**Background**

Assembly lines receive small parts in stacking trays on floor dollies. Operators now unload them by hand. We need a guarded tray palletizing cell with a SCARA robot. It takes full trays from one dolly, passes their parts to the line behind, and stacks the empty trays on a second dolly. We expect to build 50 cells a year.

**Goals**

- Handle ten trays per dolly, each up to 15 kg.
- Robot payload 10 kg, hand included. The hand is the customer's.
- Reach the centre line of every lane in a tray, and a hand-over point 100 mm behind the cell's rear face.
- Let an operator change either dolly from the front while the robot keeps working.

**Constraints**

- Trays: 600 x 400 mm, length ±3 mm, stacking pitch 64 mm. Seven lengthwise lanes, 40 mm deep, the outer ones centred 164.5 mm from the middle. Parts stay below the rim. Each end wall has two pockets, 100 to 185 mm from its middle, 8 mm below the rim and 9 mm deep.
- Dollies: 600 x 400 mm, rim 178 mm above the floor.
- Tool flange to ISO 9409-1-31.5-4-M5, with two air lines and two signals.
- The line's own guard meets the rear face around the hand-over.
- With doors closed, at most 2.4 m wide, 1.4 m deep and 2.25 m high; at most 550 kg with dollies and empty trays.
- Supply 230 V single phase, 2.5 kW; air at 6 bar.
- Indoors, up to 35 °C, on floors up to 5 mm out of level.
- ISO 10218-2, with safety distances to ISO 13857.

Our shop mills, turns, grinds, welds, folds and coats. Regular suppliers cover castings, forgings, mouldings, printing, extrusions, electronics, pneumatics and drives.

## Design

## Who carries the tray

A full tray weighs 15 kg and the robot may carry 10 kg, so trays need their own axes. Lifting a whole stack from below means 150 kg, or 4.7 N m on a screw of 20 mm lead. Taking only the top tray means 15 kg plus about 10 kg of carriage and gripper: 245 N, or 0.8 N m. I take the top tray.

Each bay gets a lift at its side wall. A shuttle carries the tray across between them. An overhead gantry could do the same, but it would cross the space in which the arm works.

## Where the robot stands

The bays lie side by side, 720 mm apart. With the shoulder over the rear table rail, the far end of the outermost lane is about 950 mm away. With the shoulder on a bridge between the bays, 80 mm behind the middle of the cell, it is 627 mm away. Links of 400 and 250 mm cover that.

The bridge is two 45 mm profiles under a 15 mm steel plate, thick enough to take the base's M10 threads. The shuttle passes below it. A tray's rim travels at 960 mm and the bridge rails start at 965 mm, so the brief's rule that parts stay below the rim matters here. The deck's front tab and its support carriage pass under those rails with only 1.5 mm to spare.

Standing this close makes the inner lanes the problem. An elbow that folds to 145° leaves a dead circle of 242 mm radius. At 157° it is 196 mm, which would still miss the innermost centre line, 195.5 mm from the shoulder axis, by up to 0.5 mm over 27 mm. So the elbow folds to 157.5°, where the circle is √(400² + 250² − 2 × 400 × 250 × cos 22.5°) = 194 mm. Two 30 mm stop posts, 80 mm from the elbow axis, meet at 158.4°. There the tool flange still clears the first arm by 250 sin 21.6° − 65 − 20 = 7 mm.

## Changing a dolly under a working robot

The bay must be closed off from above. Separate shutters would need their own drives. Instead the shuttle's deck carries a 760 mm wide aluminium sheet that covers one bay when the shuttle stands over it. A bolt lock then holds the deck, both lifts and the shuttle lose their torque, and only that bay's door unlocks. The robot continues, but no tray can move until the door is locked again.

A steel divider with a clear rear pane separates the bays. The shutter needs notches for the lift modules and cables, so a baffle lies under each. Steel aprons in front of and behind each lift leave 8 mm between the closed shutter and the side wall; without the rear one, 55 mm would be open as far as the side panel.

## Tray axes

All three are bought ball screw modules with 850 mm stroke. The work lift needs 802 mm, from the lowest tray's rim at 242 mm to the working level at 1,044 mm. At 800 mm/s the screw turns at 2,400 rpm.

A 400 W servo gives 2π × 1.27 / 0.02 = 399 N, about 360 N after losses, against the 245 N needed. Its 2.4 N m brake holds 750 N. The shuttle has 200 W and no brake, since it moves level; a profile rail carries its front edge.

## Holding a tray that varies by 3 mm

A U-shaped frame passes round the stack, and a 3 mm stainless finger enters the pockets at each end. The rear finger runs to its stop and is the datum. The front one works at 2 bar, pushes the tray against it and stalls with 2 to 8 mm of stroke left, so a long or short tray is located alike.

Half a tray, 75 N, hangs 332 mm out on each 25 x 30 mm aluminium arm and bends it by 0.24 mm.

On the work lift a cylinder pushes the tray sideways against the tabs. It gives 120 N against an estimated 90 N of friction, which is a thin margin.

Each dolly rolls in between guides. An air-driven wedge presses it against its rear stop and inner guide.

## The arm's four axes

**Shoulder.** The motor gives 2.4 × 80 = 192 N m before losses, so the strain wave reducer sets the limit: 63 N m rated, 137 N m peak. The stretched arm with payload and geared-up rotor comes to an estimated 9.8 kg m². Stopping it from 337°/s then takes about 0.42 s. The reducer's crossed roller bearing carries the arm.

**Elbow.** At an estimated 1.5 kg m², reaching 540°/s in 0.3 s takes 47 N m, against a peak of 56 N m.

**Quill.** Payload and shaft need about 110 N of the 200 N rated. With belt pulleys of 32 and 48 teeth, 6,000 rpm at the motor gives 1,330 mm/s.

**Wrist.** The screw's reaction at 600 N is 1.9 N m, and the drive is rated at 3.4 N m. Both quill nuts are braked, because with one free the shaft would screw itself down.

## Making fifty a year

The frame is sawn slotted aluminium profile, drilled and tapped in jigs. A welded frame would need machined faces for the modules. Panels are 2 mm laser-cut steel. Panes are routed 6 mm polycarbonate with 1.5 mm of play at each side where they stand in slots; the widest, 1,650 mm, grows by 3 mm over 28 K.

Base and both arms are sand cast in A356. Patterns suit this volume, and they ask for drafted walls. The first arm is cored as a closed box for stiffness in twist, and the cables run inside it. Bearing seats and joint faces are milled afterwards.

The second arm's hood is rotationally moulded PA6 and the shoulder cap is printed PA12. Motor housings and rotor sleeves are turned. Reducers, motors, modules, air slides, locks and controls are bought, except for a small board of our own that switches the four brakes.

## Cables through the joints

A hose loop over the arm would sweep the roof space and the hand-over opening. Both joints are hollow instead, and loose PTFE-insulated cores pass through them inside tubes bonded to the first arm. One tie in the first arm gives each joint about 0.45 m of core to twist. Two air lines and two signals continue down the hollow quill to a coupler at the flange. Each lift has one hanging loop.

## Building and servicing

The lower frame goes together first, then shuttle, divider, clamps and lifts. The robot is built aside and set on a dowel and a diamond pin 202 mm apart, so a replacement base returns to the same place. The side and rear panes are in by then; the front pane, roof, panels, cabinet and doors follow.

For motor service the encoder ring is loosened and the housing slides off; the rotor sleeve's screws are then reached past the magnets. Servo belts are tightened from the motor's side.

## Check against the brief

Two changes named below are not yet in the model: narrower gaps at the baffles and behind the shutter, and skirts down to the floor.

- **Trays and dollies:** met. Ten trays reach 818 mm, and the shuttle's lowest edge over them is at 845 mm. The lifts carry 15 kg with 115 N to spare. Sideways centring is to be tested.
- **Payload 10 kg:** met on drive ratings; the stopping time is to be tested.
- **Lanes:** met. The innermost centre line passes 195.5 mm from the shoulder axis, 1.3 mm outside the dead circle, and all other points are reached. At 157.5° the elbow has 0.9° left before the stop posts meet.
- **Hand-over:** met; the flange's centre reaches 173 mm behind the rear face.
- **Hand:** flange, air lines and signals met. The customer's hand must be at least 131 mm long to touch the lane floor of a tray on the shuttle.
- **Dolly change:** the function is met, but the safety distance is missed. Gaps of up to about 52 mm remain at the baffles. Behind the shutter's rear edge, beyond the ends of the shuttle's module, 510 − 432 = 78 mm are open to the rear beam, and that gap starts only 432 − 314 = 118 mm behind the lanes' ends. An arm fits through 52 mm, for which ISO 13857 asks 850 mm, but the closed shutter's notch reaches in to 420 + 380 − 91 = 709 mm from the cell's middle, only 709 − 360 − 164.5 = 184.5 mm from the outermost lane. Above the shuttle's module, too, a long slot of √(16² + 27²) = 31 mm stays open between its cover and the shutter's rear edge, and the standard asks the same 850 mm for it. Before release the gaps must be narrowed to what the standard allows at these distances, and tested against it. To be worked out are a closure at the notches that leaves the lifts' hanging loops free, and one at the rear that clears the shuttle's module and the leads of the rear switches.
- **Line guard:** met; two coded switches at the rear let the cell run only with it in place.
- **Size:** met at 2,149 mm wide over switch knob and floor bracket, 1,225 mm deep over the stop button and 2,021 mm high with the feet run out.
- **Mass:** estimated at 450 to 480 kg; to be weighed.
- **Supply:** 230 V and 6 bar met. Motor ratings add up to 2,450 W and the 24 V loads to 8.8 × 24 = 211 W, together 2,661 W before losses. So 2.5 kW is not shown; it can hold only if the axes do not all work at their rating together. The power over a cycle is to be worked out before release, and the controller must limit the drives if it comes out too high; then to be measured.
- **35 °C:** the fan removes about 400 W at a 12 K rise, giving 47 °C in the cabinet; to be tested.
- **Floor:** met; feet adjust 12 mm and floor brackets 6 mm each way.
- **ISO 10218-2:** missed as long as safety distances are, at the shutter and also at the floor. Under each closed low door 156 mm are open, only 547.5 − 340 = 207.5 mm from the lift's front arm, under the front sills 135 − 15 = 120 mm, and under the side and rear rails 157.5 − 45 = 112.5 mm. ISO 13857 asks 850 mm even for openings of up to 120 mm. Skirts on the doors and under the sills and rails must close these gaps. The rest is to be assessed on the first cell.
- **Core life in twist:** to be tested.

design.py (build123d, millimetres) builds the pieces and their assembly, and ends with product, the parts list, where each made piece names the folder of its shop programs. Part 1 of 6:

FILE: design.py
"""Tray palletizing cell: two lifts and a shuttle bring 600 x 400 trays from floor dollies to a central SCARA robot."""
import math
from collections import defaultdict, namedtuple
from contextlib import contextmanager
from itertools import cycle

from build123d import *

YEARLY = 50

# ---- Slotted profiles: module, slot opening, lip, half chamber, depth of its straight part, half floor, slot depth, core thread
Series = namedtuple("Series", "module slot lip chamber straight floor depth core")
HEAVY = Series(45, 10, 4.5, 10, 9.5, 7, 12.5, 8)
LIGHT = Series(30, 6.2, 2.2, 8, 4.7, 3.7, 9, 6)
P45x90, P45, P30 = (HEAVY, 2), (HEAVY, 1), (LIGHT, 1)  # series and number of cores
P, Q = HEAVY.module, LIGHT.module
PROFILE_EDGE, CORNER_VOID, MIDDLE_VOID = 2, 7.5, (14, 28)

# ---- Frame
WIDTH, DEPTH, HEIGHT = 1710, 1110, 2005
XO, YO = WIDTH / 2, DEPTH / 2  # outer faces
XC, YC = XO - P / 2, YO - P / 2  # middle planes of the walls
XI, YI = XO - P, YO - P  # inner faces
POST_X = XO - 2 * P  # inner edge of a corner post
TABLE = 1010
UNDER = TABLE - 2 * P
POST_Z, SILL_Z = 65, 135  # foot of the posts, middle of sills and dolly guides
LOW_RAIL_Z, MID_RAIL_Z = SILL_Z + P / 2, 380
CROSS_Z = 805  # cross axis
ROOF_T, PANE_T, PANE_PLAY, PANE_R = 6, 6, 1.5, 18  # the play lets a warm pane grow in its slots
TOP = HEIGHT - ROOF_T
WINDOW_W, WINDOW_H = 1100, 800  # hand-over opening in the rear pane, where the guard of the line docks
DOCK_X, DOCK_Z = 600, 885  # two safety switches: the cell runs only while that guard stands against them
PANEL_T, PANEL_FRONT = 2, -520
FOOT_D, FOOT_H, REAR_FOOT_Y, FOOT_PLATE = 90, 123, 440, (90, 40, 15)
FOOT_TRAVEL = 12  # for levelling, each way
BRACKET_W, BRACKET_OUT, BRACKET_T, TALL_BRACKET_H, LOW_BRACKET_H, BRACKET_SLOT = 60, 40, 3, 205, 118, 12
DIVIDER_W, FILLER_SCREWS_Z = 650, (175, 432, 690, 895)
DIVIDER_TOP, DIVIDER_EDGE, DIVIDER_STAY_Y, DIVIDER_SCREWS_Z = 836, 26, 100, (230, 490, 750)
DIVIDER_LAP, DIVIDER_PLAY, ROOF_GUSSET_Y = 35, 2, 370  # a clear pane closes the divider to the rear wall
SHUTTLE_WAY_Y, SHUTTLE_WAY_Z = 424, 742  # the shuttle's module and rear tab pass behind and above these
SIDE_SCREWS_Y, SEAM_NOTCH, WASHER = (-480, -290, -20, 250), (13, 10, 4.5), (5.3, 20, 1.5)
GUSSET, GUSSET_HOLE = (45, 28, 5), 28  # leg, width, thickness

# ---- Bays, trays and doors
BAY_X, BAY_Y = 360, 25
TRAY_W, TRAY_L, TRAY_PITCH, TRAY_FOOT, TRAY_LEDGE, TRAY_KG = 400, 600, 64, 6, 12, 15
TRAY_SCATTER = 3  # by which a moulded tray may be longer or shorter
NOTCH_W, NOTCH_H, RIB_DROP, TRAY_R, FOOT_SLOPE = 130, 13, 13, 14, 4  # a hand hold in the lower edge of each wall
POCKET_X, POCKET_TOP, POCKET_DEPTH = (100, 185), 8, 9  # two pockets in each end wall; the tray is lifted by their upper ledges
DOLLY_RIM, CASTOR_H, WHEEL_D, CASTOR_X, CASTOR_Y, TRAIL = 178, 128, 100, 160, 260, 45
STACK = 10
GUIDE_PLAY = 8  # all at the outer guide: the inner one and the stop are the dolly's datums
INNER_GUIDE_X, OUTER_GUIDE_X = BAY_X - (TRAY_W + Q) / 2, BAY_X + (TRAY_W + Q) / 2 + GUIDE_PLAY
GUIDE_TOP, DOLLY_STOP_Y = SILL_Z + Q / 2, BAY_Y + (TRAY_L + Q) / 2
STRUT_X = 150  # from the bay's middle, two struts behind each dolly stop
BLOCK_W, BLOCK_L, BLOCK_LEAD, DOLLY_SENSOR_Y = 40, 50, (6, 14), -175
CLAMP_Y, CLAMP_Z, CLAMP_STROKE, CLAMP_SPARE, CLAMP_BODY = -312, 152, 50, 3, (85, 44, 30)  # dolly clamps
ROD_D, ROD_OUT, ROD_FLATS = 16, 10, (13, 8)  # the rod's end: flats so far across and so long
WEDGE, WEDGE_TIP, WEDGE_ANGLE = (46, 36, 15), 5, 40  # draws a dolly home from 23 mm short
WEDGE_OFF, WEDGE_HEEL, WEDGE_FORK, FORK_PLAY = 9, (12, 14), 6, 0.3  # its tip stands beside the rod, its fork on the flats
INNER_JAMB_X, OUTER_JAMB_X = 101, 635
DOOR_GAP, CAP_T = 4, 3
LOW_DOOR_W = OUTER_JAMB_X - INNER_JAMB_X - Q - 2 * DOOR_GAP
LOW_DOOR_Z, LOW_DOOR_H, LOW_HINGES_Z = 156, 756, (233, 837)
HIGH_DOOR_W = XC - Q - 2 * DOOR_GAP
HIGH_DOOR_Z, HIGH_DOOR_H, HIGH_HINGES_Z = 1021, 937, (1101, 1876)
HINGE_H, HINGE_LEAF, HINGE_T, HINGE_PITCH = 60, 28, 8, 36
DOOR_SWITCH_X, DOOR_SWITCH_Z = 720, 725  # guard locks
LOCK_L, LOCK_H, LOCK_HEAD, BOLT_Y, BOLT_Z, BOLT_STROKE, BLADE_OFF = 150, 35, 38, 37.5, 20, 16, 3.5
LOCK_PLUG, LOCK_SCREWS, LOCK_SLOT = (-50, 30, LOCK_H + 14), 60, 7.5
TONGUE_SPACER = (60, 25, (P - Q) / 2)
HANDLE_Z, HANDLE_PITCH, HANDLE_OUT = 828, 132, 45

# ---- Tray axes: steel U-rail modules with a 20 mm lead screw
MODULE_L, MODULE_W, MODULE_H, MODULE_TOP, MODULE_AXIS = 1050, 86, 46, 78, 32
STROKE, STROKE_START, CARRIAGE_L, LEAD = 850, 77, 100, 20
MODULE_HOLES, CARRIAGE_HOLES, SCREW_END = (130, 330, 530, 730), (23, 47), 30
IDLE_BEARING, IDLE_BEARING_AT = (28, 8), 7  # ball bearing 6001 at the screw's far end, free to float
BELT_PLATE_T, BELT_SPAN, TRAY_PULLEY, TRAY_BELT_Z, BELT_SLOT = 6, 100, 24, 23.5, 4
SERVO_PILOT, SERVO_SHAFT, SHAFT_FLAT, SERVO_FLANGE, NUT_PLATE_T = 50, 14, 0.5, 6.5, 6
KEYS = {14: (5, 16, 3, 2.3), 10: (3, 10, 1.8, 1.4)}  # DIN 6885 by shaft: width, length, depth in shaft and in hub
KEY_END = 1.5  # from a key to its shaft's end
SERVO_BOLTS = {60: (70, 5), 42: (46, 4)}  # bolt circle and screw of the standard servo flanges
INFEED_RIM, WORK_RIM = 960, 1044
LOWEST_RIM = DOLLY_RIM + TRAY_PITCH
CARRIAGE_DROP, OVERTRAVEL = 45, 8  # carriage's middle below the tray's rim; stroke left below the last tray
MODULE_Z = LOWEST_RIM - OVERTRAVEL - CARRIAGE_DROP - STROKE_START
LIFT_HOOD, LIFT_HOOD_X, LIFT_HOOD_TOP, THIN = (300, 202, 91), 737, 1214.5, 1.5
PLATE_W, PLATE_T, PLATE_LOW, PLATE_HIGH = 110, 15, 80, 105
BEAM_T, BEAM_H, ARM_W, ARM_H, ARM_Y, ARM_TIP = 25, 60, 25, 30, 352.5, 255
ARM_CAP_T = 12
BEAM_X = XI - MODULE_TOP - PLATE_T - BEAM_T
SLIDE, SLIDE_TABLE, YOKE_FACE, FINGER_STROKE = (80, 73, 28), 6.5, 8.5, 30
TAB_PLAY, FINGER_SPARE = 15, 5  # of each tab in its pocket, to either side; stroke left when the front finger stalls on a tray
SLIDE_PORTS, SLIDE_SWITCHES, REGULATOR_L = (22, 62), (12, 48), 30  # behind the slide's face: opening and closing port, the switches' leads
GRIPPER_BOX, GRIPPER_BOX_AT, GRIPPER_SOCKETS = (100, 30, 18), (248, 20), range(-30, 31, 12)
TAB_X = (POCKET_X[0] + TAB_PLAY, POCKET_X[1] - TAB_PLAY)
FINGER_T, FINGER_H, FINGER_REACH, FINGER_TAPER, FINGER_SCREWS = 3, 48, 16, 2, 30
SLIDE_Y = TRAY_L / 2 - POCKET_DEPTH + FINGER_REACH + YOKE_FACE + FINGER_STROKE - FINGER_SPARE / 2
PUSHER_Y, PUSHER_STROKE, PUSHER_SPARE = -255, 40, 3  # the pad meets the tray with stroke to spare
DECK_Z, DECK_W, DECK_T, DECK_EDGE, DECK_TAB = 870, 500, 3, 25, 200
SHUTTER_W, SHUTTER_T, SHUTTER_FRONT, SHUTTER_LIP, SHUTTER_EDGE, SHUT_X = 760, 2, -490, 80, 24, 420  # at SHUT_X it closes a bay
SHUTTER_NOTCH, NOTCH_Y = 91, (-62, 128)  # clears a lift's module and cables
BAFFLE, BAFFLE_LEG, BAFFLE_CUT, BAFFLE_SCREWS = (111, 60), 50, (26, 14), (16, 38)  # under the notch, with a way for the lift's carriage
APRON, APRON_Y, APRON_Z = (480, 110), -265, 905
REAR_APRON, REAR_APRON_Y = (360, 110), 255  # from the lift's module to the shutter's rear edge
SUPPORT_L, SUPPORT_H, SUPPORT_Z = 1000, 28, UNDER + P / 2
SUPPORT_W, SUPPORT_HOLES = 42, 32  # low carriage of size 20 (EGH20CA, SR20W): four M5 on 32 x 32
DECK_TAB_TOP = SUPPORT_Z + SUPPORT_W / 2
SHUTTER_LOCK, SHUTTER_LOCK_X, SHUTTER_LOCK_SCREWS = (110, 36, 40), 30, 65  # its middle and its bolt stand to the right of the deck's middle
SHUTTER_BOLT_X, SHUTTER_BOLT_D, SHUTTER_BOLT_STROKE, BOLT_NOTCH = 60, 10, 15, 12
SEAT_D, SEAT_PIN, SEAT_CONE, SEAT_PLAY, SEAT_Y = 58, 40, 26, 0.5, 200  # the cones centre a tray that hangs TAB_PLAY aside
SEAT_H, SEAT_X = INFEED_RIM - TRAY_PITCH - DECK_Z - SHUTTER_T, (TRAY_W + SEAT_PIN) / 2 + SEAT_PLAY
END_SEAT_D, END_SEAT_H = 30, SEAT_H + 2  # low, so that the fingers pass over them
LOOP_D, LOOP_Y, LOOP_Z, LOOP_RISE, CLIP_REACH = 14, 110, 720, 30, 18  # each lift's hanging loop, its runs 7.5 diameters apart, and its two clips
LOOP_FOOT = 200  # with the lift at its lowest, the loop still hangs in a half circle below the moving clip

# ---- Robot
BRIDGE_W, BRIDGE_L, BRIDGE_T, BRIDGE_END = 230, 902, 15, 528
J1_Y, L1, L2, J1_ANGLE, J2_ANGLE = 80, 400, 250, 60, 68
J1_RANGE, J2_RANGE, QUILL_DOWN, QUILL_UP, PAYLOAD_KG = 125, 157.5, 184, 16, 10  # the elbow folds far enough for the trays' inner lanes
J1_STOP_Y, J2_STOP_R, J2_STOP_BOSS = -102, 80, 4  # hard stops just beyond the ranges; the elbow's keeps the tool flange off the first arm
BASE_R, BASE_BACK, BASE_H, BASE_WALL, BASE_BACK_WALL, BASE_ROOF, BASE_DRAFT = 67, 204, 195, 8, 12, 12, 1.1
BASE_FLANGE, BASE_BOLTS_X, BASE_BOLTS_Y = (176, 289, 15), 77, (-170, 50)
SOCKET_Y, SOCKET_X, PLUG_Z, AIR_Z, RELEASE_Z = -160, 20, 39, 80, 125
BASE_DOWELS, DOWEL = [(BASE_BOLTS_X, -120), (-BASE_BOLTS_X, 10)], (8, 24)
DIAMOND_LAND, DIAMOND_ANGLE, DIAMOND_PLAY = 2, 60, 0.02  # the second pin's head keeps two lands
DIAMOND_PRESS, DIAMOND_COLLAR, DIAMOND_SEAT = 0.02, (10, 3), (11, 3.5)  # its collar lies captive in a counterbore under the base
DOWEL_POSITION = 0.04  # the zone for the pins' holes, in base and plate
CABLE_WAY, CABLE_WAY_Y = (60, 48), -235  # in the bridge plate, under the base's connectors
# strain wave units: size, ratio, flange and its thickness, bolt circle, screw, body and its depth, output height,
# output face, its bolt circle and screws, bore, motor's stack
Gear = namedtuple("Gear", "size ratio flange thick circle screw body depth high face out_circle outs bore stack")
J1_GEAR = Gear(25, 80, 115, 9, 102, 4, 90, 27.5, 21, 76, 57, 12, 29, 36)
J2_GEAR = Gear(20, 50, 95, 8, 84, 3, 74, 25.5, 19, 62, 46, 8, 21, 18)
STATOR_D, STATOR_BORE, ROTOR_BORE, STACK_Z, HOUSING_D = 70, 51, 41, 22, 77  # frameless motors
INPUT_D, INPUT_Z, INPUT_CIRCLE, SLEEVE_BORE, END_BEARING = 62, 6.5, 56, 30, (40, 50, 6)  # bearing 6708
ENCODER_BORE, ENCODER_HUB, ENCODER_H = 38, 46, 11
ARM1_Z, ARM1_T, ARM1_R, ARM1_WALL, ARM1_DECK, ARM1_EDGE = 212, 34, 65, 10, 6, 6
ARM1_FLOOR, ARM1_POCKET, ARM1_PAD, ARM1_PAD_D, CHANNEL_X, CABLE_SLOT = 12, 80, 7, 84, 52, (63, 30)
ARM1_WINDOWS = [(120, 22, 22, 30), (L1 - 62, 22, 34, 62)]  # start, two radii, span
TIE_X, TIE_DROP = 135, 13  # the only tie in the arm, so that each joint twists 0.45 m of the cores
ARM1_LUG_R, ARM1_LUG_ANGLE, ARM1_LUG_D = 43, 120, 22  # earth lug
J1_TUBE, J2_TUBE, TUBE_LINER = (25, 1.5, 150), (20, 1, 130), 0.5  # cable tubes and their edge bushes
CAP_R, CAP_H, CAP_WALL, CAP_BOSS_D, CAP_BOSS_H = 71, 52, 3, 86, 4
ARM2_Z, ARM2_R, ARM2_NOSE_R, ARM2_H, ARM2_STEP, ARM2_WALL, ARM2_LIP = 256, 62, 52, 56, 4, 9.5, 10
DRAFT = 1.5
J2_SEAT, J2_FLOOR, NUT_SEAT, PILLAR_H, MOTOR_DECK_T = 14, 14, 16, 60, 8
MOTOR_DECK_Z = NUT_SEAT + PILLAR_H
PILLARS = [(112, 31), (112, -31), (205, 34), (205, -34)]
PILLAR_D, SPIGOT_D, SPIGOT_H = 12, 8, 2.5  # reamed seats, cut with the nuts' bores, keep the quill's two nuts in line
HOOD_TOP, TOWER_TOP, TOWER_X, HOOD_EDGE, HOOD_WALL = 207, 423, 198, 18, 3
QUILL_D, QUILL_L, QUILL_Z, NUT_D, NUT_FLANGE, NUT_CIRCLE = 20, 420, -41, 56, 72, 64
J3_TEETH, J4_TEETH, J3_BELT_Z, J4_BELT_Z = (32, 48, 100), (24, 60, 148), 62, 44  # motor, nut, belt
PULLEY_PILOT, PULLEY_PILOT_H = 26, 2  # a spigot centres each pulley in its nut
TOOL_D, TOOL_CIRCLE, TOOL_PILOT = 40, 31.5, 20  # ISO 9409-1-31.5-4-M5
TOOL_H, TOOL_DISC, TOOL_FLOOR, COLLAR = 22, 11, 5, (34, 12)
FLATS, FLAT_Z, FLAT_DEPTH = (60, 180), 11.5, 1  # on the quill, for the set screws

# ---- Cabinet and fittings
CABINET_W, CABINET_H, CABINET_D, CABINET_Y, CABINET_Z, CABINET_LIP, CABINET_DOOR_D = 600, 970, 326, -225, 1025, 45, 20
CABINET_X = -XC - Q / 2
CABINET_SCREWS = [(u, v) for u in (-80, 200) for v in (-410, -40, 410)]
PLATE_STUDS = [(u, v) for u in (-230, 230) for v in (-412, -40, 412)]
CABINET_LEDGE = (200, P, CABINET_Z - TABLE)
VENTS, VENT_Z, VENT_HOLE = {"Filter fan": (-330, 60), "Filter outlet": (380, 18)}, 170, 125  # in the rear side wall: height, depth
MOUNTING_PLATE, SPACER_H, GASKET_SQUEEZE = (500, 860, 6), 15, 2.5
TOUCH_PANEL, TOUCH_AT, SWITCH_AT, SERVICE_AT = (200, 135), (-12, 90), (-85, -340), (85, -345)
GLAND_AT, EARTH_AT, DOOR_EARTH_AT, MAINS_TIE, SIGNAL_TIE = (-230, 60), (150, -455), (90, -425), (185, -400), (185, -120)
BUTTONS_AT, LOCKS_AT = [(-75, -245), (5, -245), (95, -245)], [(-240, 375), (-240, -375)]
LEGEND, LEGEND_RISE = (30, 27, 2), 31
DUCT_W, DUCT_H, DUCT_L, DUCT_LEG, DUCT_Z, DUCT_Y = 76, 76, 1050, 54, 794, -15
ENTRY_X, ENTRY_Y, FRONT_HOLE_Y, REAR_HOLE_Y = -XO - PANEL_T - DUCT_W / 2, -140, -250, 400
ENTRY_HOLE = 50  # in the cabinet's floor, wider than the hood's bore, so that no cable touches its edge
AIR_UNIT_Y, AIR_UNIT_Z, BUSHING_AT = -150, 540, (-275, 650)
VALVES_AT, VALVES, VALVE_PITCH = (250, 440), 6, 28
SAFETY_BOX_AT, CHANGE_BOX_AT, SENSOR_BOX_AT = BOXES_AT = (250, 705), (250, 640), (250, 575)  # for relay 1, relay 2 and the IO module
DUCT_EARTH_AT, PANEL_EARTH_AT = (-265, 22), (400, 720)
WAY, WAY_L, WAY_MOUTH = 40, 700, 24  # wiring ducts inside the frame
WAY_Y, RISER_X, LOW_WAY_Z, BRIDGE_WAY_X, BRIDGE_WAY_Z = YI - WAY / 2, XI - P / 2, LOW_RAIL_Z + P / 2, BRIDGE_W / 2 - P - WAY / 2, TABLE - P / 2
STRIP_L, STRIP_H, STRIP_D, STRIP_X = 225, 80, 60, 35
STOP_LEAD_X, BUTTON_LEADS_X = 57, 20
STRIP_BUTTONS = [("Green button", -34, -6), ("White button", 4, -6), ("White button", -68, -6), ("Stop button", 72, 0)]
PLUG_PLAY, PLUG_WALL, PLUG_DEPTH = 0.4, 10, 16
STRIP_PLUG_PLAY = 1.2  # across, for the scatter of box section and print
FRAME_EARTHS = [((-700, YI, TABLE - P / 2), (0, -1, 0), (1, 0, 0)), ((P - BRIDGE_W / 2, 400, TABLE - P / 2), (1, 0, 0), (0, 1, 0))]
OPERATOR_HOLE, KEY_RECESS = 22.5, (3.2, 24.1)  # IEC 60947-5-1
LOCK_FLATS = 20.1
BOARD, BOARD_AT, BOARD_EDGE, BRAKE_PLUGS = (130, 80, 1.6), (175, 90), 8, (-36, -12, 12, 36)
BOARD_PLUGS = {"supply": -48, "robot": -34, "infeed lift": -20, "work lift": -6, "release": 14, "read-back": 40}
DIN_RAIL_L, PLATE_EARTH_AT = 460, (190, -400)

# ---- Threads: coarse pitch and clearance hole
PITCH = {3: 0.5, 4: 0.7, 5: 0.8, 6: 1, 8: 1.25, 10: 1.5, 12: 1.75, 16: 2}
CLEAR = {3: 3.4, 4: 4.5, 5: 5.5, 6: 6.6, 8: 9, 10: 11, 16: 17}
LENGTHS = (6, 8, 10, 12, 14, 16, 18, 20, 25, 30, 35, 40)


# ======================================================================================================================
# The parts list, the hole series and the order of assembly
# ======================================================================================================================
X, Y, Z = Vector(1, 0, 0), Vector(0, 1, 0), Vector(0, 0, 1)
UP = (Align.CENTER, Align.CENTER, Align.MIN)
CUT = Mode.SUBTRACT
Bore = namedtuple("Bore", "at along d depth tap pitch tap_depth")
PIECES, PLACES, HOLES, BODIES = {}, defaultdict(list), defaultdict(list), defaultdict(list, frame=[])
COPIES, ORDER, JOINS = {}, [], []
JOINTS, STOPS, COUPLES, DRIVES = [], [], [], []
scene = {"place": Location(), "body": "frame", "steps": ORDER}


def made(name, material, finish, **more):
    PIECES[name] = dict(folder=name.lower().replace(" ", "_"), material=material, finish=finish, **more)


def bought(name, sold_as, material, finish, grams, **more):
    PIECES[name] = dict(bought=sold_as, material=material, finish=finish, grams=grams, **more)


def thread(male, d, start, end, pitch=None):
    return {"male": male, "d": d, "pitch": pitch or PITCH[d], "from": xyz(start), "to": xyz(end)}


def xyz(v):
    return [round(c, 4) + 0.0 for c in Vector(v)]


def at(origin, z=Z, x=None):
    """A place: its origin, and where a piece's z and x point."""
    z = Vector(z)
    return Plane(origin, x if x is not None else Y if abs(z.X) > 0.9 else X, z).location


def point(p, place=None):
    return ((place or scene["place"]) * Pos(*Vector(p))).position


def way(v, place=None):
    return point(v, place) - point((0, 0, 0), place)


def circle(diameter, count, z=0, start=0):
    return [Vector(diameter / 2, 0, z).rotate(Axis.Z, start + 360 * k / count) for k in range(count)]


@contextmanager
def within(place=Location(), body=None):
    """What follows is laid out from that place, on that body."""
    before = dict(scene)
    scene.update(place=scene["place"] * place, body=body or scene["body"])
    yield
    scene.update(place=before["place"], body=before["body"])


@contextmanager
def aside(name, comes, travel=None, **more):
    """A sub-assembly that is built aside and then fitted."""
    outer, scene["steps"] = scene["steps"], []
    yield
    steps, scene["steps"] = scene["steps"], outer
    outer.append({"group": name, "steps": steps})
    carry(["@" + name], *comes) if isinstance(comes, list) else step(["@" + name], comes, travel, **more)


def step(copies, comes=None, travel=60, **more):
    if comes is not None:
        more.update({"from": xyz(way(comes)), "travel": travel})
    scene["steps"].append({"put": list(copies), **more})


def drawn_back(body, move):
    """For a step: the pieces of a body stand so far off their place while it is made."""
    return {copy: xyz(way(move)) for copy in BODIES[body]}


def carry(copies, *moves):
    """A step whose way in has several straight moves, listed from its place outward."""
    step(copies, path=[xyz(way(v)) for v in moves])


def lay(piece, place=Location(), body=None):
    PLACES[piece].append(scene["place"] * place)
    copy = f"{piece}-{len(PLACES[piece])}"
    COPIES[copy] = (piece, PLACES[piece][-1])
    BODIES[body or scene["body"]].append(copy)
    return copy


def fit(piece, place=Location(), comes=None, travel=60, body=None, **more):
    copy = lay(piece, place, body)
    step([copy], comes, travel, **more)
    return copy


def join(a, b, how):
    JOINS.append([a, b, how])


def joint(name, kind, on, where, axis, **more):
    """A joint, named after the body that it moves."""
    JOINTS.append({"name": name, "type": kind, "on": on, "moves": name, "at": xyz(point(where)), "axis": xyz(way(axis)), **more})


def stops(name, *ends):
    STOPS.extend({"joint": name, "at": value, "between": [a, b]} for value, a, b in ends)


def hole(copy, mouth, along, d, depth, tap=None, pitch=None, tap_depth=None):
    """Adds a hole to the series of that copy's piece, in the piece's own coordinates."""
    piece, place = COPIES[copy]
    own = place.inverse()
    new = Bore(Vector(xyz(point(point(mouth), own))), Vector(xyz(way(way(along), own))), d, depth, tap, pitch, tap_depth)
    middle = lambda h: h.at + h.along * h.depth / 2
    if not any((middle(h) - middle(new)).length < 0.01 and h.d == d for h in HOLES[piece]):
        HOLES[piece].append(new)


def tapped(copy, mouth, along, d, grip=None, through=None, pitch=None):
    """A thread for a screw that enters by grip, or right through a wall."""
    pitch = pitch or PITCH[d]
    deep = through or math.ceil(grip + 1.5 * pitch)
    hole(copy, mouth, along, round(d - pitch + 0.01, 1), through or math.ceil(deep + 2 * pitch), d, pitch, deep)


def screw_piece(standard, d, length):
    name = f"{'Cap' if standard == 'ISO4762' else 'Button'} screw M{d}x{length}"
    PIECES[name] = {"bought": f"{standard} M{d}x{length}", "finish": "zinc steel"}
    return name


def screws(standard, d, length, seats, out, layers, into=None, through=None, travel=None):
    """Screws whose heads bear at seats. layers: (copy, thickness) of what they pass, None where the hole is part of the piece."""
    copies = []
    for seat in map(Vector, seats):
        grip = 0
        for copy, thickness in layers:
            if copy:
                hole(copy, seat - out * grip, -out, CLEAR[d], thickness)
            grip += thickness
        if into:
            tapped(into, seat - out * grip, -out, d, length - grip, through)
        copies.append(lay(screw_piece(standard, d, length), at(seat, out)))
    step(copies, out, travel or length + 5)
    return copies


def slot_screws(standard, d, spots, out, layers, early=1, travel=None):
    """Screws into hammer nuts. spots: (point on the profile's face, the slot's direction, series). The nuts go in early steps before."""
    grip, steps, seats = sum(t for _, t in layers), scene["steps"], defaultdict(list)
    later = [steps.pop() for _ in range(early)][::-1]
    for spot, along, series in spots:
        name, seat = f"Hammer nut {series.module} M{d}", Vector(spot) - out * series.lip
        bought(name, f"quarter-turn slot nut M{d} for a {series.slot:g} mm slot, with a spring that keeps it in place", "mild steel", "zinc steel",
               6.5 if series is HEAVY else 1.4, threads=[thread(False, d, (0, 0, 0), (0, 0, -nut_height(series)))])
        fit(name, at(seat, out, along), out, 20, turn={"at": xyz(point(seat)), "axis": xyz(way(out)), "angle": 90})
        seats[max(n for n in LENGTHS if n <= grip + series.depth - 0.6)].append(Vector(spot) + out * grip)
    steps.extend(later)
    for length, places in seats.items():
        screws(standard, d, length, places, out, layers, travel=travel)


# ======================================================================================================================
# Features
# ======================================================================================================================
def block(x0, x1, y0, y1, z0, z1, mode=Mode.ADD):
    with Locations(((x0 + x1) / 2, (y0 + y1) / 2, (z0 + z1) / 2)):
        Box(abs(x1 - x0), abs(y1 - y0), abs(z1 - z0), mode=mode)


def rod(d, start, along, length, mode=Mode.ADD):
    with Locations(at(start, along)):
        Cylinder(d / 2, length, align=UP, mode=mode)


def disc(d, z0, z1, mode=Mode.ADD):
    rod(d, (0, 0, min(z0, z1)), Z, abs(z1 - z0), mode)


def pad(w, h, r, z0, z1, centre=(0, 0), mode=Mode.ADD):
    """A block with round upright corners."""
    extrude(Pos(*centre, z0) * rounded(w, h, r), amount=z1 - z0, dir=Z, mode=mode)


def rounded(w, h, r):
    with BuildSketch() as plan:
        RectangleRounded(w, h, r)
    return plan.sketch


def slot(length, d, centre):
    with BuildSketch() as plan:
        with Locations(centre):
            SlotCenterToCenter(length, d)
    return plan.sketch


def outline(points, plane=Plane.XY):
    return Face(Wire.make_polygon([plane.from_local_coords(p) for p in points]))


def turned(points, mode=Mode.ADD):
    """Revolves (diameter, z) points about z."""
    revolve(outline([(d / 2, z) for d, z in points], Plane.XZ), Axis.Z, mode=mode)


def hexagon(across, z0, z1, mode=Mode.ADD):
    extrude(outline([(p.X, p.Y) for p in circle(across / math.cos(math.pi / 6), 6)], Plane.XY.offset(z0)), amount=z1 - z0, dir=Z, mode=mode)


def drill(name):
    """Cuts a piece's hole series; threads are plain, at their major diameter."""
    for shapes in ([Solid.make_cylinder(h.d / 2, h.depth, Plane(h.at, z_dir=h.along)) for h in HOLES[name] if h.tap_depth != h.depth],
                   [Solid.make_cylinder(h.tap / 2, h.tap_depth, Plane(h.at, z_dir=h.along)) for h in HOLES[name] if h.tap]):
        if shapes:
            add(shapes, mode=CUT)


# Folded sheet: the base lies on z = 0 to t, w by h over its bends. A flange stands on an edge ("+X", "-Y", ...) from
# start to end along it, and has legs of (outer length, 1 for up or -1 for down), all square, at an inner radius of t.
Flange = namedtuple("Flange", "edge start end legs")
Sheet = namedtuple("Sheet", "w h t flanges", defaults=[()])
SHEETS = {}
EDGES = {"+X": X, "-X": -X, "+Y": Y, "-Y": -Y}


def flange_run(sheet, flange):
    """For each leg: where its bend begins at mid-thickness, the heading and the upper side there, the turn, the straight length."""
    t, heading, up = sheet.t, EDGES[flange.edge], Z
    start = heading * ((sheet.w if heading.X else sheet.h) / 2 - 2 * t) + Z * t / 2
    for k, (length, turn) in enumerate(flange.legs):
        straight = length - 2 * t * (1 if k == len(flange.legs) - 1 else 2)
        yield start, heading, up, turn, straight
        start += (heading + up * turn) * 1.5 * t + up * turn * straight
        heading, up = up * turn, -heading * turn


def fold(name):
    sheet = SHEETS[name]
    t, back = sheet.t, {e: 2 * sheet.t * any(f.edge == e for f in sheet.flanges) for e in EDGES}
    block(back["-X"] - sheet.w / 2, sheet.w / 2 - back["+X"], back["-Y"] - sheet.h / 2, sheet.h / 2 - back["+Y"], 0, t)
    for flange in sheet.flanges:
        along = Y if "X" in flange.edge else X
        for start, heading, up, turn, straight in flange_run(sheet, flange):
            start, on = start + along * flange.start, up * turn
            centre, slant = start + on * 1.5 * t, (heading - on).normalized()
            arcs = [Edge.make_three_point_arc(centre - on * r, centre + slant * r, centre + heading * r) for r in (t, 2 * t)]
            ends = [centre + heading * t, centre + heading * t + on * straight, centre + heading * 2 * t + on * straight, centre + heading * 2 * t]
            rim = Wire([*arcs, Edge.make_line(centre - on * t, centre - on * 2 * t), *(Edge.make_line(a, b) for a, b in zip(ends, ends[1:]))])
            extrude(Face(rim), amount=flange.end - flange.start, dir=along)


def plain_sheet(name):
    with BuildPart() as sheet:
        fold(name)
        drill(name)
    return sheet.part


def sheet_piece(name, material, finish, w, h, t, *flanges):
    made(name, material, finish)
    SHEETS[name] = Sheet(w, h, t, flanges)


# ======================================================================================================================
# Standard parts
# ======================================================================================================================
def make_cap_screw(d, length):
    head, key = {3: (5.5, 2.5), 4: (7, 3), 5: (8.5, 4), 6: (10, 5), 8: (13, 6), 10: (16, 8)}[d]
    with BuildPart() as screw:
        turned([(0, -length), (0.8 * d, -length), (d, 0.1 * d - length), (d, 0), (head, 0), (head, 0.9 * d), (head - 0.2 * d, d), (0, d)])
        hexagon(key, 0.45 * d, d, CUT)
    return screw.part


def make_button_screw(d, length, flange=None):
    head, key, high = 1.9 * d if d < 6 else 1.75 * d, {3: 2, 4: 2.5, 5: 3, 6: 4, 8: 5}[d], 0.55 * d
    rim = [(flange, 0), (flange, 0.2 * d), (head, 0.2 * d)] if flange else [(head, 0), (head, 0.08 * d)]
    with BuildPart() as screw:
        turned([(0, -length), (0.8 * d, -length), (d, 0.1 * d - length), (d, 0), *rim, (0.8 * head, 0.36 * d), (1.25 * key, high), (0, high)])
        hexagon(key, 0.2 * d, high, CUT)
    return screw.part


def nut_height(series):
    return 6 if series is HEAVY else 4


def make_hammer_nut(series, d):
    long, high = (19, nut_height(series)) if series is HEAVY else (12, nut_height(series))
    with BuildPart() as nut:
        turned([(d, 0), (long, 0), (long, 2 - high), (long - 4, -high), (d, -high)])
        block(0.1 - series.slot / 2, series.slot / 2 - 0.1, -long, long, -high, 0, Mode.INTERSECT)
    return nut.part


def make_nut(d, across, high):
    with BuildPart() as nut:
        hexagon(across, 0, high)
        disc(d, 0, high, CUT)
    return nut.part


def make_standoff(d, length):
    """Hexagon standoff, its stud below z = 0."""
    with BuildPart() as standoff:
        hexagon(2 * d - 2 + (d < 4) * 1.5, 0, length)
        disc(d, -stud_length(d, length), 0)
        disc(d, length - min(3 * d, length - 2), length, CUT)
    return standoff.part


def stud_length(d, length):
    return {3: 6, 5: 8}[d] if length < 100 else 16


def standoffs(d, length, places, into=None, through=None):
    name = f"Standoff M{d}x{length}"
    bought(name, f"hexagon standoff M{d} x {length}, male and female, steel", "mild steel", "zinc steel", round(d * d * length / 70, 1),
           threads=[thread(True, d, (0, 0, 0), (0, 0, -stud_length(d, length))), thread(False, d, (0, 0, length), (0, 0, length - min(3 * d, length - 2)))])
    for place in places if into else []:
        tapped(into, place.position, -way(Z, place), d, stud_length(d, length), through)
    copies = [lay(name, place) for place in places]
    step(copies, way(Z, places[0]), 20)
    return copies


PIECES["Lock nut M12"] = {"bought": "ISO4035 M12"}
for size in (4, 5, 8, 16):
    PIECES[f"Nut M{size}"] = {"bought": f"ISO4032 M{size}"}
for size in ("M3x4", "M4x5", "M4x8", "M5x6", "M6x16"):
    PIECES["Set screw " + size] = {"bought": "ISO4026 " + size}
PIECES["Dowel"] = {"bought": "ISO2338 {}x{}".format(*DOWEL)}
bought("Diamond pin", "diamond locating pin {} x {} with collar, shank p6, relieved head f7, hardened and ground".format(*DOWEL), "bearing steel", "ground steel", 8.5)
bought("Large washer", "penny washer {} x {} x {}, zinc steel".format(*WASHER), "mild steel", "zinc steel", 3.4)
for size, across in ((22, 27), (25, 30)):
    bought(f"Panel nut M{size}", f"panel nut M{size} x 1.5", "PA6", "black plastic", 3, threads=[thread(False, size, (0, 0, 0), (0, 0, 5), 1.5)])


def make_set_screw(d, length):
    with BuildPart() as screw:
        turned([(0, -length), (0.7 * d, -length), (d, 0.15 * d - length), (d, 0), (0, 0)])
        hexagon(d / 2, -0.4 * d, 0, CUT)
    return screw.part


def make_dowel():
    d, length = DOWEL
    with BuildPart() as pin:
        turned([(0, 0), (0.8 * d, 0), (d, 0.1 * d), (d, length - 0.1 * d), (0.8 * d, length), (0, length)])
    return pin.part


def make_diamond_pin():
    """Its head bears along y only."""
    (d, length), (collar, thick) = DOWEL, DIAMOND_COLLAR
    shank, head, seat = d + DIAMOND_PRESS, d - DIAMOND_PLAY, length / 2 - DIAMOND_SEAT[1]
    land, slope = DIAMOND_LAND / 2, math.tan(math.radians(DIAMOND_ANGLE / 2))
    with BuildPart() as pin:
        turned([(0, 0), (0.8 * d, 0), (shank, 0.1 * d), (shank, seat), (collar, seat), (collar, seat + thick),
                (head, seat + thick), (head, length - 0.2 * d), (0.7 * d, length), (0, length)])
        for s in SIDES:
            relief = [(s * land, d / 2), (s * (land + slope * d / 2), 0), (s * land, -d / 2), (s * d, -d / 2), (s * d, d / 2)]
            extrude(outline(relief, Plane.XY.offset(seat + thick)), amount=length, dir=Z, mode=CUT)
    return pin.part


def bolts(seats, out, layers, d=4, length=10):
    """Screws with nuts, through thin sheets."""
    screws("ISO7380", d, length, seats, out, layers)
    step([lay(f"Nut M{d}", at(Vector(seat) - out * sum(t for _, t in layers), -out)) for seat in seats], -out, 15)


# ======================================================================================================================
# Frame
# ======================================================================================================================
BARS = {}
CORE_SCREWS = {"M8": (8, 25, 17.8, 7), "M6": (6, 20, 13, 5.5), "M6 wide": (6, 20, 13, 5.5)}  # thread, length, flange, hole for the key
for name, (size, length, flange, _) in CORE_SCREWS.items():
    head = "captive plate for a 10 mm slot" if "wide" in name else f"flange {flange}"
    bought(f"Core screw {name}", f"profile connecting screw M{size} x {length}, button head with {head}, locking patch", "bolt steel 23MnB4", "zinc steel",
           2 * size - 5, threads=[thread(True, size, (0, 0, 0), (0, 0, -length))])


def make_core_screw_m6_wide():
    """Its plate bridges the wide slot, which runs along x."""
    size, length, flange, _ = CORE_SCREWS["M6 wide"]
    with BuildPart() as screw:
        add(make_button_screw(size, length))
        pad(flange, 2 * HEAVY.chamber - 1, 2, 0, 1.2)
    return screw.part


def cores(profile):
    series, count = profile
    return [(k - (count - 1) / 2) * series.module for k in range(count)]


def profile_section(profile):
    """Slotted profile, its long side along y."""
    s, count = profile
    half, tall = s.module / 2, s.module * count / 2
    side = [(s.slot / 2, 0), (s.slot / 2, s.lip), (s.chamber, s.lip), (s.chamber, s.straight), (s.floor, s.depth)]
    slot = side + [(-u, v) for u, v in side[::-1]]
    with BuildSketch() as section:
        RectangleRounded(2 * half, 2 * tall, PROFILE_EDGE)
        for sign in (1, -1):
            add(outline([(u, sign * (tall - v)) for u, v in slot]), mode=CUT)
            for y in cores(profile):
                add(outline([(sign * (half - v), y + u) for u, v in slot]), mode=CUT)
        with Locations(*[(0, y) for y in cores(profile)]):
            Circle(round(s.core - PITCH[s.core] + 0.01, 1) / 2, mode=CUT)
        if s is HEAVY:
            with GridLocations(2 * half - 5 - CORNER_VOID, 2 * tall - 5 - CORNER_VOID, 2, 2):
                Rectangle(CORNER_VOID, CORNER_VOID, mode=CUT)
        if count == 2:
            Rectangle(*MIDDLE_VOID, mode=CUT)
            with GridLocations(2 * half - 12.5, 0, 2, 1):
                Rectangle(6.5, 19, mode=CUT)
    return section.sketch


def profile_bar(name):
    profile, length = BARS[name]
    with BuildPart() as bar:
        extrude(profile_section(profile), amount=length, dir=Z)
        drill(name)
    return bar.part


for name, profile, length in [
    ("Front post", P45x90, UNDER - POST_Z),
    ("Rear post", P45x90, UNDER - POST_Z),
    ("Foot rail", P45x90, 2 * YI),
    ("Lift upright", P45x90, UNDER - LOW_RAIL_Z - P),
    ("Low rear rail", P45x90, 2 * POST_X),
    ("Rear beam", P45x90, 2 * POST_X),
    ("Front table rail", P45x90, 2 * XI),
    ("Rear table rail", P45x90, 2 * XI),
    ("Left table rail", P45x90, DEPTH),
    ("Right table rail", P45x90, DEPTH),
    ("Bridge rail", P45, 2 * YI),
    ("Dolly guide", P30, YI + YO - BLOCK_L),
    ("Dolly stop", P30, OUTER_GUIDE_X - INNER_GUIDE_X - Q),
    ("Stop strut", P30, YI - DOLLY_STOP_Y - Q / 2),
    ("Divider stay", P30, 2 * INNER_GUIDE_X - Q),
    ("Outer sill", P30, POST_X - OUTER_GUIDE_X + Q / 2 - BLOCK_W),
    ("Inner sill", P30, INNER_GUIDE_X - BLOCK_W),
    ("Jamb", P30, UNDER - SILL_Z - Q / 2),
    ("Centre post", P30, UNDER - POST_Z),
    ("Upper post", P30, TOP - CAP_T - TABLE),
    ("Cabinet upright", P30, TOP - Q - TABLE),
    ("Front roof bar", P30, XC - Q),
    ("Rear roof bar", P30, 2 * XC - Q),
    ("Side roof bar", P30, 2 * YC - Q),
    ("Low door stile", P30, LOW_DOOR_H),
    ("Low door rail", P30, LOW_DOOR_W - 2 * Q),
    ("High door stile", P30, HIGH_DOOR_H),
    ("High door rail", P30, HIGH_DOOR_W - 2 * Q),
]:
    BARS[name] = (profile, length)
    made(name, "aluminium 6063-T6", "#a4a5a6 anodised aluminium")
keyways = []  # ends of bars whose screws need an access hole in the profile that they meet


def bar(name, start, along, across, ends="", only=None):
    """A bar with flanged screws in the cores of its ends: "H" or "L" for the series that holds each end, "-" for none."""
    copy = fit(name, at(start, along, across))
    profile, length = BARS[name]
    size, tall = profile[0].core, along.cross(across)
    for end, out, held in zip((Vector(start), Vector(start) + along * length), (-along, along), ends):
        if held != "-":
            lip, spots = (HEAVY if held == "H" else LIGHT).lip, [end + tall * y for y in only or cores(profile)]
            kind = f"M{size}" + " wide" * (held == "H" and profile is P30)
            for spot in spots:
                tapped(copy, spot, -out, size, CORE_SCREWS[kind][1] - LIGHT.lip)
                keyways.append((point(spot), way(out), CORE_SCREWS[kind][3]))
            step([lay(f"Core screw {kind}", at(spot + out * lip, out, across)) for spot in spots], out, 30)
    return copy


def slid(name, start, along, across, ends, comes, travel, only=None):
    with aside(f"{name} {len(PLACES[name]) + 1}", comes, travel):
        return bar(name, start, along, across, ends, only)


def drill_keyways():
    for spot, out, d in keyways:
        for copy, (piece, place) in COPIES.items():
            if piece in BARS:
                (series, count), length = BARS[piece]
                p, v = point(spot + out, place.inverse()), way(out, place.inverse())
                if abs(p.X) < series.module / 2 and abs(p.Y) < series.module * count / 2 and 0 < p.Z < length:
                    across = series.module * (count if abs(v.Y) > 0.5 else 1)
                    hole(copy, spot + out * across, -out, d, across)


PANES = {}


def pane(name, w, h, t=PANE_T, finish="clear", corner=PANE_R):
    PANES[name] = (w, h, t, corner)
    made(name, "PC", finish)


def slot_pane(name, w, h, below, beyond=LIGHT):
    """A pane for an opening w by h. It stands on the floor of the slot below; beyond is the series above it and at one side."""
    pane(name, w + LIGHT.depth + beyond.depth - 2 * PANE_PLAY, h + below.depth + beyond.depth - PANE_PLAY)


def plain_pane(name):
    w, h, t, corner = PANES[name]
    with BuildPart() as sheet:
        pad(w, h, corner, 0, t, (0, h / 2))
        drill(name)
    return sheet.part


def glaze(name, foot, across, travel):
    return fit(name, at(Vector(foot) - across.cross(Z) * PANE_T / 2, across.cross(Z), across), Z * math.copysign(1, travel), abs(travel))


CLEAR_H = TOP - Q - TABLE
UPRIGHTS_Y = sorted({CABINET_Y - u for u, _ in CABINET_SCREWS})
slot_pane("Narrow pane", POST_X - OUTER_JAMB_X - Q / 2, UNDER - SILL_Z - Q / 2, LIGHT, HEAVY)
slot_pane("Front pane", XC - Q, CLEAR_H, HEAVY)
slot_pane("Rear pane", 2 * XC - Q, CLEAR_H, HEAVY)
slot_pane("Right pane", 2 * YC - Q, CLEAR_H, HEAVY)
slot_pane("Left pane", YC - UPRIGHTS_Y[1] - Q, CLEAR_H, HEAVY)
slot_pane("Low door pane", LOW_DOOR_W - 2 * Q, LOW_DOOR_H - 2 * Q, LIGHT)
slot_pane("High door pane", HIGH_DOOR_W - 2 * Q, HIGH_DOOR_H - 2 * Q, LIGHT)
pane("Roof pane", XC + Q / 2 - 0.5, 2 * YC + Q, ROOF_T, "#c9c9cc plastic", 5)


def notch_corner(name, side):
    """The pane's foot clears the table rail of the side wall."""
    w = PANES[name][0]
    pad(2 * (XC - Q / 2 + LIGHT.depth - XI + 4), 2 * HEAVY.depth + 1, 5, 0, PANE_T, (side * w / 2, 0), CUT)


def make_front_pane():
    with BuildPart() as sheet:
        add(plain_pane("Front pane"))
        notch_corner("Front pane", -1)
    return sheet.part


def make_rear_pane():
    with BuildPart() as sheet:
        add(plain_pane("Rear pane"))
        notch_corner("Rear pane", -1)
        notch_corner("Rear pane", 1)
        pad(WINDOW_W, WINDOW_H, 2 * PANE_R, 0, PANE_T, (0, 60 + WINDOW_H / 2), CUT)
    return sheet.part


def make_roof_pane():
    """A screw with a large washer stands in the seam, and holds both panes."""
    w, h = PANES["Roof pane"][:2]
    with BuildPart() as sheet:
        add(plain_pane("Roof pane"))
        pad(*SEAM_NOTCH, 0, ROOF_T, (-(w + 1) / 2, h / 2), CUT)
    return sheet.part


made("Guide block", "aluminium 6061-T6", "aluminium")


def make_guide_block():
    """Ties a dolly guide to its sill and leads the dolly in. The guide's face is x = 0."""
    with BuildPart() as lead:
        extrude(outline([(BLOCK_LEAD[0], 0), (BLOCK_W, 0), (BLOCK_W, BLOCK_L), (0, BLOCK_L), (0, BLOCK_LEAD[1])]), amount=Q / 2, both=True)
        drill("Guide block")
    return lead.part


def guide_block(sill, guide_x, out):
    """out: from the bay to the sill."""
    face = guide_x - out.X * Q / 2
    lead = fit("Guide block", at((face, -YO, SILL_Z), Z * out.X, out), -out, 50)
    hole(lead, (face, -YC, SILL_Z), out, 11, BLOCK_W - 8)
    screws("ISO4762", 6, 20, [(face + out.X * (BLOCK_W - 8), -YC, SILL_Z)], -out, [(lead, 8)], sill)
    over_head = Vector(face + out.X * (BLOCK_W - 11), -YO, SILL_Z)  # a set screw locks that screw by its head
    tapped(lead, over_head, Y, 6, through=YO - YC - 4)
    fit("Set screw M6x16", at(over_head + Y * (YO - YC - 5 - 16), -Y), -Y, 25)
    return lead


def tie_guide(lead, guide, guide_x):
    hole(lead, (guide_x, -YO, SILL_Z), Y, 11, 7)
    screws("ISO4762", 6, 60, [(guide_x, 7 - YO, SILL_Z)], -Y, [(lead, BLOCK_L - 7)], guide)


bought("Gusset", "die-cast gusset 45 x 45 x 28 for slotted profile", "aluminium A380", "grey paint", 40)


def make_gusset():
    leg, wide, thick = GUSSET
    with BuildPart() as gusset:
        extrude(outline([(0, 0), (leg, 0), (leg, thick), (thick, leg), (0, leg)]), amount=wide / 2, both=True)
        block(thick, leg, thick, leg, 3 - wide / 2, wide / 2 - 3, CUT)
        drill("Gusset")
    return gusset.part


def gusset(corner, along, post_series, down=-Z, rail_series=HEAVY):
    """In the corner between a rail that runs along and a post that runs down."""
    copy, corner = fit("Gusset", at(corner, along.cross(down), along), along + down, 30), Vector(corner)
    slot_screws("ISO4762", 5, [(corner + along * GUSSET_HOLE, along, rail_series)], down, [(copy, GUSSET[2])], travel=GUSSET[0])
    slot_screws("ISO4762", 5, [(corner + down * GUSSET_HOLE, down, post_series)], along, [(copy, GUSSET[2])], early=2, travel=GUSSET[0])


def pane_gusset(rail_z):
    """On top of a rear rail, for the divider's pane. Returns it with the mouth of its free hole."""
    corner = Vector(-DIVIDER_EDGE / 2, YC, rail_z + P)
    copy = fit("Gusset", at(corner, -Y, X), Z, 30)
    slot_screws("ISO4762", 5, [(corner + X * GUSSET_HOLE, X, HEAVY)], Z, [(copy, GUSSET[2])], travel=GUSSET[0])
    return copy, corner + Z * GUSSET_HOLE


bought("Levelling foot", "levelling foot M12 x 95, base 90, 500 kg", "mild steel", "zinc steel", 270, threads=[thread(True, 12, (0, 0, 28), (0, 0, FOOT_H))])
made("Foot plate", "mild steel S235", "zinc steel")
bought("Rail cap", "end cap for profile 45 x 90, with ribbed pins", "PA6", "black plastic", 16)
bought("Stile cap", "end cap for profile 30 x 30, with ribbed pin", "PA6", "black plastic", 3)


def make_levelling_foot():
    with BuildPart() as foot:
        turned([(0, 0), (FOOT_D, 0), (FOOT_D, 4), (40, 12), (24, 18), (12, 18), (12, FOOT_H), (0, FOOT_H)])
        hexagon(14, 18, 28)
    return foot.part


def make_foot_plate():
    with BuildPart() as plate:
        Box(*FOOT_PLATE, align=UP)
        drill("Foot plate")
    return plate.part


def end_cap(profile):
    """The crush ribs of its pins, 0.4 over the core, are left out."""
    series, count = profile
    with BuildPart() as cap:
        pad(series.module, series.module * count, PROFILE_EDGE, 0, CAP_T)
        for y in cores(profile):
            rod(round(series.core - PITCH[series.core] + 0.01, 1) + 0.04, (0, y, 0), -Z, 6)
    return cap.part


def make_rail_cap():
    return end_cap(P45x90)


def make_stile_cap():
    return end_cap(P30)

def cap_ends(copy, foot=True):
    piece, place = COPIES[copy]
    profile, length = BARS[piece]
    with within(scene["place"].inverse() * place):
        for z, out in [(0, -Z)] * foot + [(length, Z)]:
            join(fit("Rail cap" if profile is P45x90 else "Stile cap", at((0, 0, z), out), out, 12), copy, "press")


SIDES = (-1, 1)
posts, foot_rails = {}, {}
for s in SIDES:
    for name, y in (("Front post", -YC), ("Rear post", YC)):
        posts[s, y] = slid(name, (s * XI, y, POST_Z), Z, Y * s, "-H", Z, 100, only=[P / 2])
    with aside(f"side frame {s}", Z, 850):
        foot_rails[s] = bar("Foot rail", (s * XC, -YI, LOW_RAIL_Z), Y, X, "HH")
        slid("Lift upright", (s * XC, BAY_Y, LOW_RAIL_Z + P), Z, X, "H-", Y, 560)
guides, dolly_stops, pane_gussets, upper_posts = {}, {}, [], []
with aside("guide frame", Z, 850):
    bar("Low rear rail", (-POST_X, YC, LOW_RAIL_Z), X, Y, "HH")
    for s in SIDES:
        guides[s * INNER_GUIDE_X] = slid("Dolly guide", (s * INNER_GUIDE_X, BLOCK_L - YO, SILL_Z), Y, X, "-H", X * s, 700)
        for k in SIDES:  # the stop butts on these, so that a dolly's blow goes into the rear rail and not into its screws
            slid("Stop strut", (s * (BAY_X + k * STRUT_X), DOLLY_STOP_Y + Q / 2, SILL_Z), Y, X, "-H", X * s, 700)
        guides[s * OUTER_GUIDE_X] = slid("Dolly guide", (s * OUTER_GUIDE_X, BLOCK_L - YO, SILL_Z), Y, X, "-H", X * s, 700)
    for s in SIDES:  # the dollies are drawn home against these
        dolly_stops[s] = slid("Dolly stop", (min(s * INNER_GUIDE_X, s * OUTER_GUIDE_X) + Q / 2, DOLLY_STOP_Y, SILL_Z), X, Y, "LL", -Y, 900)
    slid("Divider stay", (Q / 2 - INNER_GUIDE_X, DIVIDER_STAY_Y, SILL_Z), X, Y, "LL", -Y, 700)
for below, z in ((LOW_RAIL_Z, MID_RAIL_Z), (MID_RAIL_Z, CROSS_Z)):
    pane_gussets.append(pane_gusset(below))
    slid("Rear beam", (-POST_X, YC, z), X, Y, "HH", Z, 620)
for s in SIDES:
    with aside(f"door jamb {s}", Z, 850):
        sill = bar("Outer sill", (s * POST_X, -YC, SILL_Z), -X * s, Z, "H-")
        slid("Jamb", (s * OUTER_JAMB_X, -YC, SILL_Z + Q / 2), Z, X, "LH", -X * s, 60)
        lead = guide_block(sill, s * OUTER_GUIDE_X, X * s)
    tie_guide(lead, guides[s * OUTER_GUIDE_X], s * OUTER_GUIDE_X)
    glaze("Narrow pane", (s * (POST_X + HEAVY.depth + OUTER_JAMB_X + Q / 2 - LIGHT.depth) / 2, -YC, SILL_Z + Q / 2 - LIGHT.depth), X, 800)
leads, jambs, bridge_rails = {}, {}, {}
with aside("centre frame", Z, 900):
    centre_post = bar("Centre post", (0, -YC, POST_Z), Z, X)
    for s in SIDES:
        if s < 0:
            sill = slid("Inner sill", (s * Q / 2, -YC, SILL_Z), X * s, Y, "L-", -Z, 90)
        else:  # it covers the other sill's key hole, and so takes a gusset
            sill = fit("Inner sill", at((Q / 2, -YC, SILL_Z), X, Y), X)
            gusset((Q / 2, -YC, GUIDE_TOP), X, LIGHT, Z, LIGHT)
        jambs[s] = slid("Jamb", (s * INNER_JAMB_X, -YC, GUIDE_TOP), Z, X, "LH", X * s, 40)
        leads[s] = guide_block(sill, s * INNER_GUIDE_X, -X * s)
for s in SIDES:
    tie_guide(leads[s], guides[s * INNER_GUIDE_X], s * INNER_GUIDE_X)
fit("Rear table rail", at((-XI, YC, TABLE - P), X, Y), X, 1700)
for s in SIDES:
    bridge_rails[s] = slid("Bridge rail", (s * (BRIDGE_W - P) / 2, -YI, TABLE - P / 2), Y, X, "HH", X * s, 760)
with aside("front table rail", X, 1700):
    front_rail = bar("Front table rail", (-XI, -YC, TABLE - P), X, Y)
    upper_posts.append(slid("Upper post", (0, -YC, TABLE), Z, X, "H-", X, 850))
gusset((Q / 2, -YC, UNDER), X, LIGHT)
for s, name in zip(SIDES, ("Left table rail", "Right table rail")):
    with aside(name.lower(), -Y, 1150):
        bar("Side roof bar", (s * XC, Q / 2 - YC, TOP - Q / 2), Y, X, "LL")
        for y in UPRIGHTS_Y[::-1] if s < 0 else []:
            slid("Cabinet upright", (-XC, y, TABLE), Z, Y, "HL", -Y, 550)
        for y in SIDES:
            upper_posts.append(slid("Upper post", (s * XC, y * YC, TABLE), Z, Y, "H-", -Z, 60))
        glaze("Left pane" if s < 0 else "Right pane", (s * XC, (YC + UPRIGHTS_Y[1]) / 2 * (s < 0), TABLE - HEAVY.depth), Y, -1020)
        rail = fit(name, at((s * XC, -YO, TABLE - P), Y, X), -Y, 1150)
    cap_ends(rail)
    for y in SIDES:
        gusset((s * XC, y * YI, UNDER), -Y * y, HEAVY)
        gusset((s * XC, BAY_Y + y * P, UNDER), Y * y, HEAVY)  # the top of the lift upright
    tapped(posts[s, -YC], (s * XC, -YC, POST_Z), Z, 12, FOOT_H + FOOT_TRAVEL - POST_Z)
    hole(foot_rails[s], (s * XC, REAR_FOOT_Y, LOW_RAIL_Z - P), Z, 13, P - MIDDLE_VOID[1] / 2)  # room for the rear foot's stud
    under = LOW_RAIL_Z - P - FOOT_PLATE[2]
    plate = fit("Foot plate", at((s * XC, REAR_FOOT_Y, under), Z, Y), -Z)
    slot_screws("ISO4762", 6, [((s * XC, REAR_FOOT_Y + y, LOW_RAIL_Z - P), Y, HEAVY) for y in (-30, 30)], -Z, [(plate, FOOT_PLATE[2])])
    tapped(plate, (s * XC, REAR_FOOT_Y, under), Z, 12, through=FOOT_PLATE[2])
    for y, z in ((-YC, POST_Z), (REAR_FOOT_Y, under)):
        with aside(f"foot {s} {y}", -Z, 60):
            fit("Levelling foot", Pos(s * XC, y, 0))
            fit("Lock nut M12", Pos(s * XC, y, z - 6), Z, 60)

# ---- Panels
GREY, CREAM = "#b4b4b4 paint", "#dcdcc8 paint"
PANEL_Z, PANEL_H = (TABLE + LOW_RAIL_Z - P) / 2, TABLE - LOW_RAIL_Z + P
FILLER_H, DIVIDER_H = UNDER - GUIDE_TOP - 2, DIVIDER_TOP - GUIDE_TOP
DIVIDER_FRONT = Q / 2 - YC
PANE_FRONT, PANE_REAR, PANE_FOOT = DIVIDER_FRONT + DIVIDER_W - DIVIDER_LAP, YO - DIVIDER_PLAY, GUIDE_TOP + DIVIDER_PLAY
pane("Divider pane", PANE_REAR - PANE_FRONT, DIVIDER_H - 2 * DIVIDER_PLAY, corner=5)
for name in ("Left panel", "Right panel"):
    sheet_piece(name, "steel DC01", GREY, YO - PANEL_FRONT, TABLE - LOW_RAIL_Z, PANEL_T)
sheet_piece("Rear panel", "steel DC01", GREY, 2 * XI - 2, PANEL_H, PANEL_T)
sheet_piece("Filler panel", "steel DC01", GREY, INNER_JAMB_X - 1, FILLER_H, PANEL_T)
sheet_piece("Divider", "steel DC01", GREY, DIVIDER_W, DIVIDER_H, PANEL_T,
            *(Flange(e, 6 - h / 2, h / 2 - 6, [(DIVIDER_EDGE, 1)]) for e, h in (("+X", DIVIDER_H), ("-X", DIVIDER_H), ("+Y", DIVIDER_W), ("-Y", DIVIDER_W))))
sheet_piece("Divider roof", "steel DC01", GREY, 2 * INNER_JAMB_X + Q, SHUTTLE_WAY_Y - DIVIDER_FRONT, PANEL_T,
            *(Flange("-Y", *sorted((s * 20, s * (INNER_JAMB_X + Q / 2))), [(30, -1)]) for s in SIDES))
sheet_piece("Side apron", "steel DC01", GREY, *APRON, PANEL_T)  # closes the gap between shutter and side wall
sheet_piece("Rear apron", "steel DC01", GREY, *REAR_APRON, PANEL_T)  # does the same behind the lift
for name, high in (("Tall floor bracket", TALL_BRACKET_H), ("Low floor bracket", LOW_BRACKET_H)):
    sheet_piece(name, "mild steel S235", "zinc steel", BRACKET_W, high, BRACKET_T,
                Flange("-Y", 3 * BRACKET_T - BRACKET_W / 2, BRACKET_W / 2 - 3 * BRACKET_T, [(BRACKET_OUT, 1)]),
                *(Flange(e, 3 * BRACKET_T - high / 2, high / 2, [(BRACKET_OUT, 1)]) for e in ("+X", "-X")))


def floor_bracket(name):
    """A channel with sloping sides and a toe for the floor anchor. Its slots let it down to the floor once the cell is level."""
    high = SHEETS[name].h
    with BuildPart() as bracket:
        fold(name)
        extrude(outline([(30 - high / 2, BRACKET_OUT), (high / 2, BRACKET_OUT), (high / 2, 18)], Plane.YZ), amount=BRACKET_W, both=True, mode=CUT)
        rod(12, (0, -high / 2, BRACKET_OUT - 14), Y, BRACKET_T, CUT)
        for h in HOLES[name]:
            extrude(Pos(h.at.X, h.at.Y) * Rot(0, 0, 90) * slot(BRACKET_SLOT, h.d, (0, 0)), amount=BRACKET_T, mode=CUT)
    return bracket.part


def make_tall_floor_bracket():
    return floor_bracket("Tall floor bracket")


def make_low_floor_bracket():
    return floor_bracket("Low floor bracket")


def side_panel(name, s, carries):
    out = X * s
    with aside(name.lower(), out, 100):
        panel = fit(name, at((s * XO, (YO + PANEL_FRONT) / 2, (TABLE + LOW_RAIL_Z) / 2), out, Y * s))
        carries(panel)
    spots = [((s * XO, y, z), Y, HEAVY) for y in SIDE_SCREWS_Y for z in (LOW_RAIL_Z + P / 2, SUPPORT_Z)] + [((s * XO, YC, z), Z, HEAVY) for z in (340, 540)]
    slot_screws("ISO7380", 5, spots, out, [(panel, PANEL_T)], early=2)
    bracket = fit("Tall floor bracket", at((s * (XO + PANEL_T), YC - 15, TALL_BRACKET_H / 2), out, Y * s), out)
    slot_screws("ISO7380", 5, [((s * XO, YC, z), Z, HEAVY) for z in (168, 192)], out, [(bracket, BRACKET_T), (panel, PANEL_T)], early=4)
    return panel


def make_divider_pane():
    """Its rear edge is notched round the low rail with its cables, the middle beam and the shuttle's module."""
    w, middle = PANES["Divider pane"][0], (PANE_FRONT + PANE_REAR) / 2
    notches = [(YI - WAY, 0, LOW_RAIL_Z + P + DIVIDER_PLAY), (YI - DIVIDER_PLAY, MID_RAIL_Z - P - DIVIDER_PLAY, MID_RAIL_Z + P + DIVIDER_PLAY), (SHUTTLE_WAY_Y, SHUTTLE_WAY_Z, TABLE)]
    with BuildPart() as sheet:
        add(plain_pane("Divider pane"))
        for y, low, high in notches:
            pad(w, high - low, 5, 0, PANE_T, (y - middle + w / 2, (low + high) / 2 - PANE_FOOT), CUT)
    return sheet.part
